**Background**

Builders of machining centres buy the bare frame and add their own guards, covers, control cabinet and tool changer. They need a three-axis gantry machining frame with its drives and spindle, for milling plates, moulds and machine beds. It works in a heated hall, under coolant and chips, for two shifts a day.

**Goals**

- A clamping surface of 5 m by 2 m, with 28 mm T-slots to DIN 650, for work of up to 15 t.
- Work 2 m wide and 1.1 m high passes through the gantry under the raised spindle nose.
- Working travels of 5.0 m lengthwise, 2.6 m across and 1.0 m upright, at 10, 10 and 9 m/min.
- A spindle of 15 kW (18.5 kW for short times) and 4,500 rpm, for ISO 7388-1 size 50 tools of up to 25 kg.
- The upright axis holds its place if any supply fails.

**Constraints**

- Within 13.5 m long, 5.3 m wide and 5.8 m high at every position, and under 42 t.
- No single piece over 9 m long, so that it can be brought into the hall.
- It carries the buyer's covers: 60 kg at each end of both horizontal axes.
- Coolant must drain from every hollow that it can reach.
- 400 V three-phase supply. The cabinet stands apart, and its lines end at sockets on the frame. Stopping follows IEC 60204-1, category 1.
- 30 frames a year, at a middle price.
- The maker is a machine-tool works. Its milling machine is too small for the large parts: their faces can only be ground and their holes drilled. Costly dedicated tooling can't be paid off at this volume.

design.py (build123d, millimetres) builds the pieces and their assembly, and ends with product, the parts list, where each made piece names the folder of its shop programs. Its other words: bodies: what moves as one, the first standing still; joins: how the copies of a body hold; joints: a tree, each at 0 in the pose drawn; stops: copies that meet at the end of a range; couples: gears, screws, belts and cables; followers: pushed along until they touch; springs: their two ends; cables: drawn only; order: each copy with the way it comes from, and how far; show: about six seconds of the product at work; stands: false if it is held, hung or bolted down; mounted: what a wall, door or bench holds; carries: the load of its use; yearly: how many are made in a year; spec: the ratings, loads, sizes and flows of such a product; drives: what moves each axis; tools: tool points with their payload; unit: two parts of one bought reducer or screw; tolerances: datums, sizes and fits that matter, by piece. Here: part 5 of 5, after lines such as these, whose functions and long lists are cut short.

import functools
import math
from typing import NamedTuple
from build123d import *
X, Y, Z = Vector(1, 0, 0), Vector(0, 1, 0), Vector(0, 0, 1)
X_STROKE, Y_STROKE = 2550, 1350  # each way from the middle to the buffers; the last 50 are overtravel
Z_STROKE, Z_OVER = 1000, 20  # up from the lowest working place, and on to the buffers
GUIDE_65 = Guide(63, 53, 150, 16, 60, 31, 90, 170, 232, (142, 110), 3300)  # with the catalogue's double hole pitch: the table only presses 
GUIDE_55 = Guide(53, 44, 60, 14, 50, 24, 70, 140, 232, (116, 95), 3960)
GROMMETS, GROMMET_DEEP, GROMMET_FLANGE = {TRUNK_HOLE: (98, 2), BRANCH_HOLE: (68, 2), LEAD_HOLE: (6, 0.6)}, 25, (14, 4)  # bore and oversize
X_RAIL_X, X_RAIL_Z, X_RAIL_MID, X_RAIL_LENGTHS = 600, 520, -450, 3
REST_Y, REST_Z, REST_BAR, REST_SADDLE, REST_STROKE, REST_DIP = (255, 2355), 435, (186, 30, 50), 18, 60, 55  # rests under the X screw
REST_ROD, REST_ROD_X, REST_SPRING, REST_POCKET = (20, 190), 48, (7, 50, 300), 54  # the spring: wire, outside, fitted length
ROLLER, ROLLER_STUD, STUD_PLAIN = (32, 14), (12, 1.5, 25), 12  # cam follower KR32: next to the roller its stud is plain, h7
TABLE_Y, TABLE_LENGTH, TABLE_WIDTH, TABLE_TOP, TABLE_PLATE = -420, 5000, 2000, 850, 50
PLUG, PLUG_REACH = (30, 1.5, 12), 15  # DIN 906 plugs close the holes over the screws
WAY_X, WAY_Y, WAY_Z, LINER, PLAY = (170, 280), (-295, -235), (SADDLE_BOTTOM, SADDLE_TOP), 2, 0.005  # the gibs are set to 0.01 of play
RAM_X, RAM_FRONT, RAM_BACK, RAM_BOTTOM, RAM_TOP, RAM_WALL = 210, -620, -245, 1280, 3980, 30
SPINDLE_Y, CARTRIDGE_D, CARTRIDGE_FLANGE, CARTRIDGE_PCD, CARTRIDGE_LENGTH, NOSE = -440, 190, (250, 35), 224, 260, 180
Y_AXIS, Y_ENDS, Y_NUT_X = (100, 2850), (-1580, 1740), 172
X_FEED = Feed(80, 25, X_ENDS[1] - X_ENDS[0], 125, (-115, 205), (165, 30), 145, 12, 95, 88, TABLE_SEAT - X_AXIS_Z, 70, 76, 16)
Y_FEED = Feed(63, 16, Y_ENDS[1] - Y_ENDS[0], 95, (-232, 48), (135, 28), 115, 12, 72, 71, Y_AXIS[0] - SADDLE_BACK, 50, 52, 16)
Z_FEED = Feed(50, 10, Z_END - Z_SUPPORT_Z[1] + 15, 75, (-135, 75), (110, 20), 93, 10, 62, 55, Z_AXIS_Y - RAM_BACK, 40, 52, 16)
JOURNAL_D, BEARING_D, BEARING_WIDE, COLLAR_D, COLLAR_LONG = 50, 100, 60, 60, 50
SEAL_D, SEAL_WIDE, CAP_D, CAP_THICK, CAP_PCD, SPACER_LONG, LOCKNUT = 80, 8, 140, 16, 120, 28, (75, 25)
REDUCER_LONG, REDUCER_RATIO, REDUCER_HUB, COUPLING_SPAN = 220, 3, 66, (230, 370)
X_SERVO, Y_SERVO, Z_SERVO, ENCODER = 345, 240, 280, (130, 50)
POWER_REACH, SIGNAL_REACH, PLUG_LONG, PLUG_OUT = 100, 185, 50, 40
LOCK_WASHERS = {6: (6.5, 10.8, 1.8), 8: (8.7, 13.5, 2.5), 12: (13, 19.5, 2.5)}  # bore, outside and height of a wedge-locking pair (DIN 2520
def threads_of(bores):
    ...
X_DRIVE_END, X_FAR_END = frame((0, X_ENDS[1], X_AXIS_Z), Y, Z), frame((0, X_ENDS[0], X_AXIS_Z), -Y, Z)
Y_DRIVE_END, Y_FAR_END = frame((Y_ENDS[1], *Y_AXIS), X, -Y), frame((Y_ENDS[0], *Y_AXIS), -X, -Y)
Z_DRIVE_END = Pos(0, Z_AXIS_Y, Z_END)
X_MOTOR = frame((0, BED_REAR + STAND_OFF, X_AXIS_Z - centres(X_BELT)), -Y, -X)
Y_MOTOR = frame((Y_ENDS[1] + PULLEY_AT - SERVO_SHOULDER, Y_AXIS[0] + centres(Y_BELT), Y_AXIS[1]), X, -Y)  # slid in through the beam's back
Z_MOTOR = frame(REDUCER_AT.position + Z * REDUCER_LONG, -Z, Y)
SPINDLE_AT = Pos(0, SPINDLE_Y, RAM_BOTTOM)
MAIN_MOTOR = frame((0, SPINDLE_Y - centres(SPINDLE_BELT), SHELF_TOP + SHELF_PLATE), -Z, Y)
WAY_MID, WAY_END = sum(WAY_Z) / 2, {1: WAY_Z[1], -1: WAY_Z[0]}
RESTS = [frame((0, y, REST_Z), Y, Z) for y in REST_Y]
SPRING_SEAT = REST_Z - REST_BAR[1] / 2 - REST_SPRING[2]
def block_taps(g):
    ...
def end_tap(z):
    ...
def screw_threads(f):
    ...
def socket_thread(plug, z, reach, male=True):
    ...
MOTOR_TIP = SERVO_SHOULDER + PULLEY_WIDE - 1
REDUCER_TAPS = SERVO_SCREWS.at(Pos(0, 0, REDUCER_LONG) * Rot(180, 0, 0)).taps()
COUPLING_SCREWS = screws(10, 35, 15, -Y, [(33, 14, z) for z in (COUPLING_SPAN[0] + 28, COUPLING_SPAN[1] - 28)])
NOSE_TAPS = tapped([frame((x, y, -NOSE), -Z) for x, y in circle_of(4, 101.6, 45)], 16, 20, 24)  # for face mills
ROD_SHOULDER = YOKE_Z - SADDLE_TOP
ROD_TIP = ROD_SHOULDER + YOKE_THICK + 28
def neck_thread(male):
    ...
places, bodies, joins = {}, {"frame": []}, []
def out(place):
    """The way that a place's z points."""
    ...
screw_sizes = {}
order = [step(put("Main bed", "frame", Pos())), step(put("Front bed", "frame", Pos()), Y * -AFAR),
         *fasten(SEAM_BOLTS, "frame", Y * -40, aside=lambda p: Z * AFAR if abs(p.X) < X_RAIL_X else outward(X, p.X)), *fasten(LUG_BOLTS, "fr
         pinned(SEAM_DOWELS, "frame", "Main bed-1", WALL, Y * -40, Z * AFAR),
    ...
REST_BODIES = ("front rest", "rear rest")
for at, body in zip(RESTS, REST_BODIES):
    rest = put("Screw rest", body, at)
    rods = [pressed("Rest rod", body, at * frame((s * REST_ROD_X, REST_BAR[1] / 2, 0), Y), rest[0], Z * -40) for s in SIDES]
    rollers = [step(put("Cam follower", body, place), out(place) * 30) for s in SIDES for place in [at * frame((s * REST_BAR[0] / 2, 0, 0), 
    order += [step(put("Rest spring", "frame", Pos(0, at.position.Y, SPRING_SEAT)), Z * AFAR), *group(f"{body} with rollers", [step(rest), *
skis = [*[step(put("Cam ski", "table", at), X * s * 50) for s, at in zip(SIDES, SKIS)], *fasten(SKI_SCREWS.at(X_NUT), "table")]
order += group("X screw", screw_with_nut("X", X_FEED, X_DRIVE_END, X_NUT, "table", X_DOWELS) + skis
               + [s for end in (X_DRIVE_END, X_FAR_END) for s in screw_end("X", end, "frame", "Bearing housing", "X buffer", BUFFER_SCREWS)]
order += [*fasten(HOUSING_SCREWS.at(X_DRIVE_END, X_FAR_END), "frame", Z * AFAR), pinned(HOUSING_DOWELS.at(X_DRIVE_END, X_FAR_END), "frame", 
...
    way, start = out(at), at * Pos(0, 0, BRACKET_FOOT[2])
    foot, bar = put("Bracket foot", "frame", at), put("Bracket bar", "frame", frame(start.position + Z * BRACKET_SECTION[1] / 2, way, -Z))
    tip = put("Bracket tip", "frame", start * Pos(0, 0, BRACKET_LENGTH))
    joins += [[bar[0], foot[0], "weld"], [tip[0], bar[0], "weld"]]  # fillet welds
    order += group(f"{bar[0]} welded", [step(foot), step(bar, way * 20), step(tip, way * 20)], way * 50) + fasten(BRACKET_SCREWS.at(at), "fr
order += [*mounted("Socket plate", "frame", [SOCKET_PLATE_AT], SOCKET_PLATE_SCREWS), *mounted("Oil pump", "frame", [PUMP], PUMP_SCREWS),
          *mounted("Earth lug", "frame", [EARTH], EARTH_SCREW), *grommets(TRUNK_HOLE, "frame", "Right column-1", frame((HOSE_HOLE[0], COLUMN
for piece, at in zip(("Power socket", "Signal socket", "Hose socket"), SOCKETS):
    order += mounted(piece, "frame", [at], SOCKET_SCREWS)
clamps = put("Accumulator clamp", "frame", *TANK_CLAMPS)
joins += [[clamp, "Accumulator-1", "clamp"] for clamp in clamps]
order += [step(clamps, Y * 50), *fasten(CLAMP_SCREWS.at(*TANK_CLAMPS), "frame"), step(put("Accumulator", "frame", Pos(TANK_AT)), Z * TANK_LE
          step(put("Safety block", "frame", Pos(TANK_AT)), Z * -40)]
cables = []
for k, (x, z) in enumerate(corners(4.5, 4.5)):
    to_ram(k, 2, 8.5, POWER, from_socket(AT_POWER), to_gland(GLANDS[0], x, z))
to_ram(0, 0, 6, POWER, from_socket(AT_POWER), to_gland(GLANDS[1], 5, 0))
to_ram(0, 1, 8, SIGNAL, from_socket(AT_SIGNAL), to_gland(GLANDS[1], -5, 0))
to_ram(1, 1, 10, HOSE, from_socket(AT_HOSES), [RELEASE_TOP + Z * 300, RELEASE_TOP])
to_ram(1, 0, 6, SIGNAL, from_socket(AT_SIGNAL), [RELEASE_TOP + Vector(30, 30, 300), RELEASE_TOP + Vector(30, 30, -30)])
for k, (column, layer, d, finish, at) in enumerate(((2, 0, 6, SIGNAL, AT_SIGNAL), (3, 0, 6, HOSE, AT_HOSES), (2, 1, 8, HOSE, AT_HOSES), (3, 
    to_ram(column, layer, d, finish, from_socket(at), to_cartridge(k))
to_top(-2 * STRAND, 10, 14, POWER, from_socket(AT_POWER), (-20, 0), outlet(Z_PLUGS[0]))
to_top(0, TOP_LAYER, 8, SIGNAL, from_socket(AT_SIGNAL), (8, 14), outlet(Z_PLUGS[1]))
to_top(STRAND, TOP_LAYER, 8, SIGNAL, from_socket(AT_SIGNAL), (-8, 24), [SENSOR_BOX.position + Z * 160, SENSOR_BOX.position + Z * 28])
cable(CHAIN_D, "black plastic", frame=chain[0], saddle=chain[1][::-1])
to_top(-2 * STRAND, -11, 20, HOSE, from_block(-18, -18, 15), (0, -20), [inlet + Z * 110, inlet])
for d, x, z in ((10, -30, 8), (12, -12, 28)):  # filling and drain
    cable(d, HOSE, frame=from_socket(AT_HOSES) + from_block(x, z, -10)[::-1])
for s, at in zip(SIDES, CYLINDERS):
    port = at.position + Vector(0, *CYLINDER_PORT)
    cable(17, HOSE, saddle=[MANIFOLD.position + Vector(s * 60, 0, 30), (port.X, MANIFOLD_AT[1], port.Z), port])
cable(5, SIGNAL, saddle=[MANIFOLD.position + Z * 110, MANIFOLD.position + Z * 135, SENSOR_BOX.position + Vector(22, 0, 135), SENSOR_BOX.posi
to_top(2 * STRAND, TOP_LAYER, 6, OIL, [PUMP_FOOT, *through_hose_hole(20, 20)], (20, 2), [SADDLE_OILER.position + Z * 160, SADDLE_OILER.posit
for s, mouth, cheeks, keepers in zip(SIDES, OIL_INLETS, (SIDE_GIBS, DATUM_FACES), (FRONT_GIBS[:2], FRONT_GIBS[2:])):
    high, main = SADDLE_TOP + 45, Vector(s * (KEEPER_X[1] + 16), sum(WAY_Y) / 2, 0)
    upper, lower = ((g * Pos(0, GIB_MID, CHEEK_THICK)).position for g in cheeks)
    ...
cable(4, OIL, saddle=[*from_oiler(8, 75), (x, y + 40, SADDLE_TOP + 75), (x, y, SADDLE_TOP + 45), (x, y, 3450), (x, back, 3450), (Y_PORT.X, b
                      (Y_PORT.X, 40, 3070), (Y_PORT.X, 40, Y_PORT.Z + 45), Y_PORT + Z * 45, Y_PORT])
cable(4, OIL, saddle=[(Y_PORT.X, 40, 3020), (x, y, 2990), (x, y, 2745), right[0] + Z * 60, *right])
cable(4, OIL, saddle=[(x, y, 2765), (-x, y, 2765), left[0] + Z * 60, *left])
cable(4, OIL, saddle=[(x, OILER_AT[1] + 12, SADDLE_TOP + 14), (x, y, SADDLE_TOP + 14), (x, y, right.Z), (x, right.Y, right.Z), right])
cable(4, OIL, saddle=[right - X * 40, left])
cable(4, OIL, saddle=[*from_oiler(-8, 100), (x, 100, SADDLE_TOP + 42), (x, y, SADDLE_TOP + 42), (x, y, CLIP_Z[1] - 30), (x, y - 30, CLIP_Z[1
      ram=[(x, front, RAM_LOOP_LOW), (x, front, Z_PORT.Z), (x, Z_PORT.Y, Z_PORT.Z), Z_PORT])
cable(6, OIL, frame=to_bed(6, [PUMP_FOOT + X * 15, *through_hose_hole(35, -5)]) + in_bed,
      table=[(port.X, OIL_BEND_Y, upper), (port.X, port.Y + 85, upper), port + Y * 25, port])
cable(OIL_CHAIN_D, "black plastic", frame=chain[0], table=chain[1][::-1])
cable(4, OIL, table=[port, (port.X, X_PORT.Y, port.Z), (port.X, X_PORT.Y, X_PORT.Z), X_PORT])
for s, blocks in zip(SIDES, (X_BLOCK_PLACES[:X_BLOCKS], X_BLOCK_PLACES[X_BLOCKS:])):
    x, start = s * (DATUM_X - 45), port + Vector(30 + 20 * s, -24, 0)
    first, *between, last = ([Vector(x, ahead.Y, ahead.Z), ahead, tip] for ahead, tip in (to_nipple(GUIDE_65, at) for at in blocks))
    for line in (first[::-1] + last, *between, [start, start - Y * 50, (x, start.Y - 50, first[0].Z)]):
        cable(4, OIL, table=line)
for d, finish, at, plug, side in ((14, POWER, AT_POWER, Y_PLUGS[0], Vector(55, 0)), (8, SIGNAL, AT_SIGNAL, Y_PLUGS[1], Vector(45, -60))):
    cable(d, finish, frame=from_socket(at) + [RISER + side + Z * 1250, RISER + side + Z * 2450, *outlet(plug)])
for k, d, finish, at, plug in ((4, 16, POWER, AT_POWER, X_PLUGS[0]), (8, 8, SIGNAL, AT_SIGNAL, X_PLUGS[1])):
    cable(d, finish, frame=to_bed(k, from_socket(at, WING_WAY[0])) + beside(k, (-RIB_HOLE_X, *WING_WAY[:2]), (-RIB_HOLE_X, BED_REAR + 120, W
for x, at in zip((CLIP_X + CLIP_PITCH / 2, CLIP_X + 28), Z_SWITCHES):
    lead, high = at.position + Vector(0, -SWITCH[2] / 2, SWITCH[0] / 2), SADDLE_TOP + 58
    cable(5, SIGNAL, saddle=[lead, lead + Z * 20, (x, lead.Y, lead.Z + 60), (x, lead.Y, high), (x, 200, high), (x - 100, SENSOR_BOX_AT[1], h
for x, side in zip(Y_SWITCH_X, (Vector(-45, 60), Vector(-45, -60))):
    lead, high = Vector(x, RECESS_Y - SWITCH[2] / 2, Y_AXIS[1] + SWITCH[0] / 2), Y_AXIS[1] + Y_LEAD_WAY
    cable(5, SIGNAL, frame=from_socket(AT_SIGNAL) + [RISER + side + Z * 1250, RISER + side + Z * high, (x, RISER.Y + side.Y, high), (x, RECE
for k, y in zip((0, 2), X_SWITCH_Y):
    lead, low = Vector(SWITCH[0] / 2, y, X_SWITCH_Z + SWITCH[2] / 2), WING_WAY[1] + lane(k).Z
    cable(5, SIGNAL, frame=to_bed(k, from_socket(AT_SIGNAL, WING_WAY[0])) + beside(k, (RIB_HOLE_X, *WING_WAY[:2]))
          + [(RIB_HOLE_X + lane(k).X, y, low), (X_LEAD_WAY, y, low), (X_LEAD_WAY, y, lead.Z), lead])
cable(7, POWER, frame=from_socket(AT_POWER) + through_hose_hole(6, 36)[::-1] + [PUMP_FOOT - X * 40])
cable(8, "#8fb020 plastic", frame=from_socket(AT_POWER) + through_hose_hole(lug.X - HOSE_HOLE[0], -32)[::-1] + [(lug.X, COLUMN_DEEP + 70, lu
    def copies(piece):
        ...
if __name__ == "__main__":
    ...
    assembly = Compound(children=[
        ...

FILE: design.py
        *copies("Rest spring"),  # Rest spring
        *copies("Cam ski"),  # Cam ski
        *copies("Cap screw M10x30"),  # Cap screw M10x30
        *copies("X ball screw"),  # X ball screw
        *copies("X ball nut"),  # X ball nut
        *copies("X nut bracket"),  # X nut bracket
        *copies("Cap screw M12x55"),  # Cap screw M12x55
        *copies("Bearing housing"),  # Bearing housing
        *copies("Lip seal"),  # Lip seal
        *copies("X buffer"),  # X buffer
        *copies("Cap screw M8x25"),  # Cap screw M8x25
        *copies("Bearing outer rings"),  # Bearing outer rings
        *copies("Bearing inner rings"),  # Bearing inner rings
        *copies("Bearing spacer"),  # Bearing spacer
        *copies("Bearing cap"),  # Bearing cap
        *copies("Cap screw M8x30"),  # Cap screw M8x30
        *copies("Locknut"),  # Locknut
        *copies("Cap screw M16x70"),  # Cap screw M16x70
        *copies("Dowel 10x50"),  # Dowel 10x50
        *copies("Hood back"),  # Hood back
        *copies("Lock washer M6"),  # Lock washer M6
        *copies("Cap screw M6x16"),  # Cap screw M6x16
        *copies("Key"),  # Key
        *copies("X screw pulley"),  # X screw pulley
        *copies("Shaft washer"),  # Shaft washer
        *copies("Lock washer M12"),  # Lock washer M12
        *copies("Cap screw M12x30"),  # Cap screw M12x30
        *copies("Pillar"),  # Pillar
        *copies("X servo"),  # X servo
        *copies("X encoder"),  # X encoder
        *copies("X servo shaft"),  # X servo shaft
        *copies("Motor plate"),  # Motor plate
        *copies("Cap screw M12x35"),  # Cap screw M12x35
        *copies("Motor pulley"),  # Motor pulley
        *copies("X motor plug"),  # X motor plug
        *copies("Encoder plug"),  # Encoder plug
        *copies("Washer M12"),  # Washer M12
        *copies("Cap screw M12x150"),  # Cap screw M12x150
        *copies("Jack plate"),  # Jack plate
        *copies("Bolt M10x40"),  # Bolt M10x40
        *copies("X belt"),  # X belt
        *copies("Hood band"),  # Hood band
        *copies("Hood front"),  # Hood front
        *copies("Table"),  # Table
        *copies("Oil distributor"),  # Oil distributor
        *copies("Cap screw M6x40"),  # Cap screw M6x40
        *copies("Table end plate"),  # Table end plate
        *copies("Flat screw M8x25"),  # Flat screw M8x25
        *copies("Set screw M10x30"),  # Set screw M10x30
        *copies("X fitting plate"),  # X fitting plate
        *copies("Cap screw M16x80"),  # Cap screw M16x80
        *copies("Hole cap"),  # Hole cap
        *copies("Cover arm"),  # Cover arm
        *copies("Arm tab"),  # Arm tab
        *copies("Right column"),  # Right column
        *copies("Bolt M20x80"),  # Bolt M20x80
        *copies("Left column"),  # Left column
        *copies("Beam"),  # Beam
        *copies("Y rail"),  # Y rail
        *copies("Cap screw M14x50"),  # Cap screw M14x50
        *copies("Y block"),  # Y block
        *copies("Grommet 110"),  # Grommet 110
        *copies("Chain end"),  # Chain end
        *copies("Cap screw M6x20"),  # Cap screw M6x20
        *copies("Chain trough"),  # Chain trough
        *copies("Y ball screw"),  # Y ball screw
        *copies("Y ball nut"),  # Y ball nut
        *copies("Y nut bracket"),  # Y nut bracket
        *copies("Cap screw M12x50"),  # Cap screw M12x50
        *copies("Y buffer"),  # Y buffer
        *copies("Y screw pulley"),  # Y screw pulley
        *copies("Y servo"),  # Y servo
        *copies("Y encoder"),  # Y encoder
        *copies("Y servo shaft"),  # Y servo shaft
        *copies("Y motor plate"),  # Y motor plate
        *copies("Motor plug"),  # Motor plug
        *copies("Motor bridge"),  # Motor bridge
        *copies("Cap screw M12x45"),  # Cap screw M12x45
        *copies("Cap screw M12x130"),  # Cap screw M12x130
        *copies("Y belt"),  # Y belt
        *copies("Belt guard"),  # Belt guard
        *copies("Way liner"),  # Way liner
        *copies("Gib liner"),  # Gib liner
        *copies("Saddle"),  # Saddle
        *copies("Loop grip"),  # Loop grip
        *copies("Balance manifold"),  # Balance manifold
        *copies("Cap screw M8x65"),  # Cap screw M8x65
        *copies("Sensor box"),  # Sensor box
        *copies("Cable clamp"),  # Cable clamp
        *copies("Cap screw M5x25"),  # Cap screw M5x25
        *copies("Grommet 80"),  # Grommet 80
        *copies("Cap screw M14x55"),  # Cap screw M14x55
        *copies("Y fitting plate"),  # Y fitting plate
        *copies("Cap screw M16x65"),  # Cap screw M16x65
        *copies("Z ball screw"),  # Z ball screw
        *copies("Z ball nut"),  # Z ball nut
        *copies("Z nut bracket"),  # Z nut bracket
        *copies("Cap screw M10x45"),  # Cap screw M10x45
        *copies("Switch dog"),  # Switch dog
        *copies("Cap screw M6x35"),  # Cap screw M6x35
        *copies("Z housing"),  # Z housing
        *copies("Z buffer striker"),  # Z buffer striker
        *copies("Z buffer"),  # Z buffer
        *copies("Cap screw M6x25"),  # Cap screw M6x25
        *copies("Coupling"),  # Coupling
        *copies("Cap screw M10x35"),  # Cap screw M10x35
        *copies("Lantern"),  # Lantern
        *copies("Cap screw M10x130"),  # Cap screw M10x130
        *copies("Z support"),  # Z support
        *copies("Support outer ring"),  # Support outer ring
        *copies("Support inner ring"),  # Support inner ring
        *copies("Cap screw M16x140"),  # Cap screw M16x140
        *copies("Reducer"),  # Reducer
        *copies("Reducer output"),  # Reducer output
        *copies("Reducer input"),  # Reducer input
        *copies("Z servo"),  # Z servo
        *copies("Z encoder"),  # Z encoder
        *copies("Z servo shaft"),  # Z servo shaft
        *copies("Balance cylinder"),  # Balance cylinder
        *copies("Balance rod"),  # Balance rod
        *copies("Ram"),  # Ram
        *copies("Spindle cartridge"),  # Spindle cartridge
        *copies("Spindle"),  # Spindle
        *copies("Cap screw M12x60"),  # Cap screw M12x60
        *copies("Release cylinder"),  # Release cylinder
        *copies("Spindle motor"),  # Spindle motor
        *copies("Spindle motor shaft"),  # Spindle motor shaft
        *copies("Spindle motor plate"),  # Spindle motor plate
        *copies("Spindle motor pulley"),  # Spindle motor pulley
        *copies("Spindle belt"),  # Spindle belt
        *copies("Tray cover"),  # Tray cover
        *copies("Keeper"),  # Keeper
        *copies("Mirrored keeper"),  # Mirrored keeper
        *copies("Gib"),  # Gib
        *copies("Gib plate"),  # Gib plate
        *copies("Way wiper"),  # Way wiper
        *copies("Wiper retainer"),  # Wiper retainer
        *copies("Cap screw M5x16"),  # Cap screw M5x16
        *copies("Set screw M10x35"),  # Set screw M10x35
        *copies("Cap screw M8x45"),  # Cap screw M8x45
        *copies("Z fitting plate"),  # Z fitting plate
        *copies("Yoke post"),  # Yoke post
        *copies("Yoke"),  # Yoke
        *copies("Cap screw M16x230"),  # Cap screw M16x230
        *copies("Nut M20"),  # Nut M20
        *copies("Bracket foot"),  # Bracket foot
        *copies("Bracket bar"),  # Bracket bar
        *copies("Bracket tip"),  # Bracket tip
        *copies("Socket plate"),  # Socket plate
        *copies("Lock washer M8"),  # Lock washer M8
        *copies("Cap screw M8x20"),  # Cap screw M8x20
        *copies("Oil pump"),  # Oil pump
        *copies("Earth lug"),  # Earth lug
        *copies("Cap screw M8x16"),  # Cap screw M8x16
        *copies("Power socket"),  # Power socket
        *copies("Cap screw M5x10"),  # Cap screw M5x10
        *copies("Signal socket"),  # Signal socket
        *copies("Hose socket"),  # Hose socket
        *copies("Accumulator clamp"),  # Accumulator clamp
        *copies("Accumulator"),  # Accumulator
        *copies("Safety block"),  # Safety block
    ])

IRON, STEEL, GREY, OLIVE = "cast iron", "mild steel S235", "#9a9b99 paint", "#34340c paint"


def made(piece, material, finish, **more):
    return {piece: {"folder": piece.lower().replace(" ", "_"), "material": material, "finish": finish, **more}}


def unit(name, finish, kg, material="steel", threads=None):
    return {"bought": name, "finish": finish, "material": material, "grams": round(kg * 1000)} | ({"threads": threads} if threads else {})


def servo_pieces(axis, name, length, kg, finish, cap, plug="Motor plug"):
    return {f"{axis} servo": unit(name, finish, kg - 1.5 - length / 80, threads=socket_thread(plug, 40 - length, POWER_REACH)),
            f"{axis} encoder": unit(name, cap, 1.5, "aluminium", socket_thread("Encoder plug", 3 - ENCODER[1] / 2, SIGNAL_REACH)),
            f"{axis} servo shaft": unit(name, "steel", length / 80, threads=threads_of(end_tap(MOTOR_TIP)))}


def feed_pieces(axis, f, screw_kg, nut_kg):
    name = f"ball screw {f.d} x {f.lead}, ground, with preloaded double nut and wipers"
    return {f"{axis} ball screw": unit(name, "polished steel", screw_kg, threads=screw_threads(f)), f"{axis} ball nut": unit(name, "steel", nut_kg)}


def turning(name, on, moves, at):
    return {"name": name, "type": "hinge", "on": on, "moves": moves, "at": at.position, "axis": out(at)}


X_GUIDE, Y_GUIDE = (f"linear roller guide, size {size}, rail with holes at {g.pitch} and their caps, and flanged blocks with wipers and oil nipple" for size, g in ((65, GUIDE_65), (55, GUIDE_55)))
THRUST_SET, REDUCER = "angular contact ball bearing 50TAC100B, 60 degrees, preloaded set of three, 50 x 100 x 60", "planetary reducer 3:1, 340 Nm"
MAIN, CARTRIDGE = "spindle motor 400 V 15/18.5 kW 1500/6750 rpm with encoder, fan and thermistor", "belt-driven spindle cartridge 190, taper 50, with bearings, drawbar, cooling jacket, air purge and encoder"
BALANCER = "hydraulic counterbalance cylinder 50/28, stroke 1100, with transfer pipe to the cap end, hose-burst valve and breather"
Z_STOP = "polyurethane buffer 116 x 50, with steel base and striker"

product = {
    "name": "Double-column gantry machining frame 5022",
    "yearly": 30,
    "pieces": {
        **made("Main bed", IRON, GREY), **made("Front bed", IRON, "#9ea5b8 paint"), **made("Table", IRON, GREY), **made("Right column", IRON, GREY),
        **made("Left column", IRON, GREY), **made("Beam", IRON, GREY), **made("Saddle", IRON, GREY), **made("Ram", IRON, "#858684 paint"),
        **made("Table end plate", STEEL, "white paint"), **made("Cover arm", STEEL, OLIVE), **made("Arm tab", STEEL, OLIVE), **made("Rail wedge", "steel C45", "blackened steel"),
        **made("Bracket foot", STEEL, "#6c6d6b paint"), **made("Bracket bar", STEEL, "#6c6d6b paint"), **made("Bracket tip", STEEL, "#6c6d6b paint"),
        **made("Belt guard", STEEL, OLIVE), **made("Socket plate", STEEL, "zinc steel"), **made("Keeper", "steel C45", "steel"), **made("Gib", IRON, "cast iron"),
        **made("Way liner", "PTFE", "#3f7f78 plastic"), **made("Gib liner", "PTFE", "#3f7f78 plastic"), **made("Yoke", STEEL, "#555654 paint"),
        **made("Mirrored keeper", "steel C45", "steel"), **made("Gib plate", STEEL, "blackened steel"), **made("Way wiper", "rubber NBR", "black rubber"),
        **made("Wiper retainer", STEEL, "blackened steel"), **made("Screw rest", "phosphor bronze", "bronze"), **made("Rest rod", "steel C45", "steel"), **made("Rest spring", "spring steel", "steel"),
        **made("Cam ski", STEEL, "blackened steel"), **made("Hood band", STEEL, OLIVE), **made("Hood front", STEEL, OLIVE), **made("Hood back", STEEL, OLIVE),
        **made("Tray cover", STEEL, "#3c3d3b paint"), **made("Jack plate", STEEL, "blackened steel"), **made("Y motor plate", STEEL, "blackened steel"),
        **made("Motor bridge", "steel C45", "blackened steel"), **made("Chain trough", STEEL, GREY),
        **made("X fitting plate", "steel C45", "steel"), **made("Y fitting plate", "steel C45", "steel"), **made("Z fitting plate", "steel C45", "steel"),
        **made("Yoke post", STEEL, "#3c3d3b paint"), **made("Spindle motor plate", STEEL, "blackened steel"), **made("Motor plate", STEEL, "blackened steel"),
        **made("Bearing housing", IRON, OLIVE), **made("Z housing", IRON, "#3c3d3b paint"), **made("Z support", IRON, "cast iron"),
        **made("X nut bracket", IRON, "cast iron"), **made("Y nut bracket", IRON, "cast iron"), **made("Z nut bracket", IRON, "cast iron"),
        **made("Bearing cap", "steel C45", "blackened steel"), **made("Bearing spacer", "steel C45", "steel"), **made("Pillar", "steel C45", "blackened steel"),
        **made("Shaft washer", "steel C45", "blackened steel"), **made("Lantern", STEEL, GREY), **made("Switch dog", STEEL, "blackened steel"),
        "X rail": unit(X_GUIDE, "steel", 66), "X block": unit(X_GUIDE, "steel", 11.6, threads=threads_of(block_taps(GUIDE_65))),
        "Y rail": unit(Y_GUIDE, "steel", 55), "Y block": unit(Y_GUIDE, "steel", 7.2, threads=threads_of(block_taps(GUIDE_55))),
        **feed_pieces("X", X_FEED, 230, 18), **feed_pieces("Y", Y_FEED, 76, 9), **feed_pieces("Z", Z_FEED, 22, 4.5),
        "Bearing outer rings": unit(THRUST_SET, "steel", 1.5), "Bearing inner rings": unit(THRUST_SET, "steel", 0.8),
        "Support outer ring": {"bought": "BEARING 6205"}, "Support inner ring": {"bought": "BEARING 6205"},
        "Lip seal": unit("shaft seal 60 x 80 x 8, NBR", "black rubber", 0.03, "rubber NBR"),
        "Locknut": unit("precision locknut M50 x 1.5", "blackened steel", 0.45, threads=[{"male": False, "d": JOURNAL_D, "pitch": 1.5, "from": [0, 0, 0], "to": [0, 0, LOCKNUT[1]]}]),
        "Key": unit("parallel key DIN 6885 A 10 x 8 x 45", "steel", 0.027), "Coupling": unit("disc coupling with clamping hubs 35/40, 250 Nm", "steel", 4.4, threads=threads_of(COUPLING_SCREWS.taps(22))),
        "X buffer": unit("polyurethane buffer 150 x 400 on a steel base", "#8a3f8c plastic", 3.5, "TPU"), "Y buffer": unit("polyurethane buffer 136 x 130 on a steel base", "#e3e36a plastic", 1.2, "TPU"),
        "Z buffer": unit(Z_STOP, "#e3e36a plastic", 0.45, "TPU"), "Z buffer striker": unit(Z_STOP, "zinc steel", 0.33),
        "Cam follower": unit("cam follower KR32, sealed", "steel", 0.105, threads=[{"male": True, "d": ROLLER_STUD[0], "pitch": ROLLER_STUD[1], "from": [0, 0, -STUD_PLAIN], "to": [0, 0, -ROLLER_STUD[2]]}]),
        "Chain end": unit("end bracket of a closed energy chain 80, with strain relief", "black plastic", 0.2, "PA66"),
        "Oil chain end": unit("end bracket of an energy chain 50, with strain relief", "black plastic", 0.08, "PA66"),
        "Loop grip": unit("cable clamp with rubber insert, strain relief for 12 lines", "black plastic", 0.06, "PA66"),
        "Motor pulley": unit("toothed pulley 30-8M-50, flanged", "blackened steel", 1.5), "X screw pulley": unit("toothed pulley 112-8M-50", "blackened steel", 15),
        "Y screw pulley": unit("toothed pulley 60-8M-50", "blackened steel", 7), "Spindle motor pulley": unit("toothed pulley 40-8M-50, flanged", "steel", 3),
        "X belt": unit("toothed belt 1200-8M-50", "black rubber", 0.34, "rubber"), "Y belt": unit("toothed belt 1800-8M-50", "black rubber", 0.5, "rubber"),
        "Spindle belt": unit("toothed belt 1064-8M-50, carbon cord", "black rubber", 0.28, "rubber"),
        **servo_pieces("X", "AC servo motor 400 V 8 kW 38 Nm 2000 rpm with absolute encoder", X_SERVO, 51, "#e4e4e2 paint", "#e4e4e2 paint", "X motor plug"),
        **servo_pieces("Y", "AC servo motor 400 V 4 kW 22 Nm 3000 rpm with absolute encoder", Y_SERVO, 29, "black paint", "#4a0c10 paint"),
        **servo_pieces("Z", "AC servo motor 400 V 4 kW 22 Nm 3000 rpm with absolute encoder and 24 V 35 Nm brake", Z_SERVO, 35, "black paint", "#4a0c10 paint"),
        **{kind: unit(name, "black paint", kg, "zinc", socket_thread(kind, 0, 0, False)) for kind, name, kg in (
            ("X motor plug", "angled power plug M40, keyed, 630 V 70 A", 0.45), ("Motor plug", "angled power plug M23, keyed, 630 V 28 A", 0.15),
            ("Encoder plug", "angled signal plug M17, keyed, 12 poles", 0.07))},
        "Reducer": unit(REDUCER, "#b9bab8 paint", 13, threads=threads_of(REDUCER_TAPS)), "Reducer input": unit(REDUCER, "steel", 1.5), "Reducer output": unit(REDUCER, "steel", 4),
        "Spindle motor": unit(MAIN, "#cdc6be paint", 105), "Spindle motor shaft": unit(MAIN, "steel", 4, threads=threads_of(end_tap(MOTOR_TIP))),
        "Spindle cartridge": unit(CARTRIDGE, "#6c6d6b paint", 55), "Spindle": unit(CARTRIDGE, "steel", 32, threads=threads_of(NOSE_TAPS)),
        "Release cylinder": unit("hydraulic tool release cylinder 100 x 15 with two position switches", "#3c3d3b paint", 13),
        "Balance cylinder": unit(BALANCER, "#3c3d3b paint", 14),
        "Balance rod": unit(BALANCER, "chrome", 7, threads=[{"male": True, "d": 20, "pitch": 2.5, "from": [0, 0, ROD_SHOULDER + 20], "to": [0, 0, ROD_TIP]}]),
        "Accumulator": unit("bladder accumulator 20 l, nitrogen, 25 bar precharge", GREY, 49, threads=neck_thread(True)),
        "Safety block": unit("accumulator safety block DN 20: shut-off valve, dump valve, 50 bar relief valve and gauge", "blackened steel", 7.5, threads=neck_thread(False)),
        "Accumulator clamp": unit("accumulator clamp 220", "zinc steel", 1.6),

        "Balance manifold": unit("hydraulic manifold with bleed coupling and 24 V pressure switch", "blackened steel", 3.6),
        "Oil pump": unit("central lubrication pump 24 V 40 W, 2 l, with level switch", GREY, 4), "Oil distributor": unit("metering oil distributor", "blackened steel", 0.4),
        "Sensor box": unit("passive sensor distributor 24 V, four M12 ports", "black plastic", 0.14, "PBT"),
        "Limit switch": unit("inductive limit switch 24 V, flat, 5 mm range", "black plastic", 0.06, "PBT"),
        "Power socket": unit("heavy-duty socket, keyed, 690 V 70 A, 20 poles", GREY, 1, "aluminium"), "Signal socket": unit("heavy-duty socket, keyed, 108 poles", GREY, 0.8, "aluminium"),
        "Hose socket": unit("hose multi-coupling", GREY, 1.2, "aluminium"),
        "Hole cap": unit("hexagon socket plug DIN 906 M30 x 1.5", "steel", 0.055, threads=[{"male": True, "d": PLUG[0], "pitch": PLUG[1], "from": [0, 0, 0], "to": [0, 0, -PLUG[2]]}]),
        **{f"Grommet {hole}": unit(f"split rubber grommet {hole}", "black rubber", hole / 1500, "rubber NBR") for hole in GROMMETS},
        "Cable clamp": unit("twin cable clamp, cord grip for 4 to 5 mm", "black plastic", 0.007, "PA66"), "Earth lug": unit("earth cable lug 16 mm2, M8, angled", "zinc steel", 0.03, "copper"),
        "Washer M12": {"bought": "ISO7089 M12"}, "Nut M20": {"bought": "ISO4032 M20"},
        **{f"Lock washer M{m}": {"bought": f"wedge-locking washer pair DIN 25201 M{m}", "finish": "zinc steel", "material": "steel"} for m in LOCK_WASHERS},
        "Dowel 10x50": {"bought": "ISO2338 10x50"}, "Dowel 16x60": {"bought": "ISO2338 16x60"},
        **{name: {"bought": f"{standard} M{m}x{length}", "finish": "blackened steel"} for name, (standard, m, length) in screw_sizes.items()}},
    "bodies": bodies,
    "joins": joins,
    "joints": [
        {"name": "X", "type": "slide", "on": "frame", "moves": "table", "at": [0, TABLE_Y, X_RAIL_Z], "axis": Y, "range": [-X_STROKE, X_STROKE]},
        {"name": "Y", "type": "slide", "on": "frame", "moves": "saddle", "at": [0, *Y_AXIS], "axis": X, "range": [-Y_STROKE, Y_STROKE]},
        {"name": "Z", "type": "slide", "on": "saddle", "moves": "ram", "at": [0, sum(WAY_Y) / 2, WAY_MID], "axis": Z, "range": [-Z_OVER, Z_STROKE + Z_OVER]},
        *[{"name": body, "type": "slide", "on": "frame", "moves": body, "at": at.position, "axis": Z, "range": [-REST_STROKE, 0]} for body, at in zip(REST_BODIES, RESTS)],
        turning("spindle", "ram", "spindle", SPINDLE_AT), turning("spindle motor", "ram", "spindle motor", MAIN_MOTOR * Rot(180, 0, 0)),
        turning("X screw", "frame", "X screw", X_DRIVE_END), turning("X motor", "frame", "X motor", X_MOTOR * Rot(180, 0, 0)),
        turning("Y screw", "frame", "Y screw", Y_DRIVE_END), turning("Y motor", "frame", "Y motor", Y_MOTOR),
        turning("Z screw", "saddle", "Z screw", Z_DRIVE_END), turning("Z motor", "saddle", "Z motor", Z_MOTOR * Rot(180, 0, 0))],
    "stops": [{"joint": "X", "at": X_STROKE, "between": ["X ball nut-1", "X buffer-1"]}, {"joint": "X", "at": -X_STROKE, "between": ["X ball nut-1", "X buffer-2"]},
              {"joint": "Y", "at": Y_STROKE, "between": ["Y ball nut-1", "Y buffer-1"]}, {"joint": "Y", "at": -Y_STROKE, "between": ["Y ball nut-1", "Y buffer-2"]},
              {"joint": "Z", "at": Z_STROKE + Z_OVER, "between": ["Z ball nut-1", "Z buffer striker-1"]}, {"joint": "Z", "at": -Z_OVER, "between": ["Z ball nut-1", "Z buffer striker-2"]},
              *[{"joint": body, "at": at, "between": [f"Screw rest-{k}", other]} for k, body in enumerate(REST_BODIES, 1) for at, other in ((0, "X ball screw-1"), (-REST_STROKE, "Main bed-1"))]],
    "followers": [{"joint": body, "between": [f"Cam follower-{2 * k}", "Cam ski-1"], "toward": 1} for k, body in enumerate(REST_BODIES, 1)],
    "springs": [{"copy": f"Rest spring-{k}", "from": ["frame", [0, y, SPRING_SEAT]], "to": [body, [0, y, SPRING_SEAT + REST_SPRING[2]]]}
                for k, (body, y) in enumerate(zip(REST_BODIES, REST_Y), 1)],
    "couples": [
        *[{"follows": f"{axis} screw", "drive": axis, "ratio": -360 / f.lead, "between": [f"{axis} ball screw-1", f"{axis} ball nut-1"], "unit": True}
          for axis, f in zip("XYZ", (X_FEED, Y_FEED, Z_FEED))],
        {"follows": "X motor", "drive": "X screw", "between": ["Motor pulley-1", "X screw pulley-1"], "belt": "X belt-1"},
        {"follows": "Y motor", "drive": "Y screw", "between": ["Motor pulley-2", "Y screw pulley-1"], "belt": "Y belt-1"},
        {"follows": "Z motor", "drive": "Z screw", "ratio": REDUCER_RATIO, "between": ["Reducer input-1", "Reducer output-1"], "unit": True},
        {"follows": "spindle motor", "drive": "spindle", "between": ["Spindle motor pulley-1", "Spindle-1"], "belt": "Spindle belt-1"}],
    # Thrust = motor torque x ratio x 2 pi / lead x 0.85, and twice that at the peak; Z's current is limited to three quarters, to spare its screw.
    # 167 mm/s is 10 m/min: the X screw then turns at 400 rpm; on its rests no span is over 2,200 long, or 4,200 while one is dipped.
    "drives": [{"joint": "X", "by": ["X servo-1", "X servo shaft-1"], "rated": 30000, "peak": 60000, "speed": 167, "brake": False},
               {"joint": "Y", "by": ["Y servo-1", "Y servo shaft-1"], "rated": 14600, "peak": 29000, "speed": 167, "brake": False},
               {"joint": "Z", "by": ["Z servo-1", "Z servo shaft-1"], "rated": 26000, "peak": 52000, "speed": 150, "brake": True},
               {"joint": "spindle", "by": ["Spindle motor-1", "Spindle motor shaft-1"], "rated": 140, "peak": 170, "speed": 27000, "brake": False}],
    "tools": [{"on": "Spindle-1", "at": [0, SPINDLE_Y, RAM_BOTTOM - NOSE], "payload_kg": 25}, {"on": "Table-1", "at": [0, TABLE_Y, TABLE_TOP], "payload_kg": 15000}],
    "tolerances": {"together": [["Main bed", "Front bed"], *[[piece, other] for piece in ("Main bed", "Beam") for other in ("Right column", "Left column", "Bearing housing")],
                                ["Table", "X nut bracket"], ["Saddle", "Y nut bracket"], ["Ram", "Z nut bracket"], ["Saddle", "Z support"]]},
    "cables": cables,
    "order": order,
    "show": [{"move": {"Z": Z_STROKE}, "seconds": 0.8}, {"move": {"X": 2300, "Y": -900}, "seconds": 1.2}, {"move": {"Z": 0, "spindle": 720}, "seconds": 0.8},
             {"move": {"X": -2300, "spindle": 3600}, "seconds": 1.8, "steady": True}, {"move": {"Y": 900, "spindle": 5040}, "seconds": 0.9, "steady": True},
             {"move": {"X": 0, "Y": 0, "Z": 600, "spindle": 5760}, "seconds": 1}],
    "carries": [{"on": ["Table-1"], "newtons": 150000}],
    "stands": False,
    "mounted": ["Main bed-1", "Front bed-1", "Right column-1", "Left column-1"],
    "spec": {"grams": 37_000_000, "volts": 400},
}
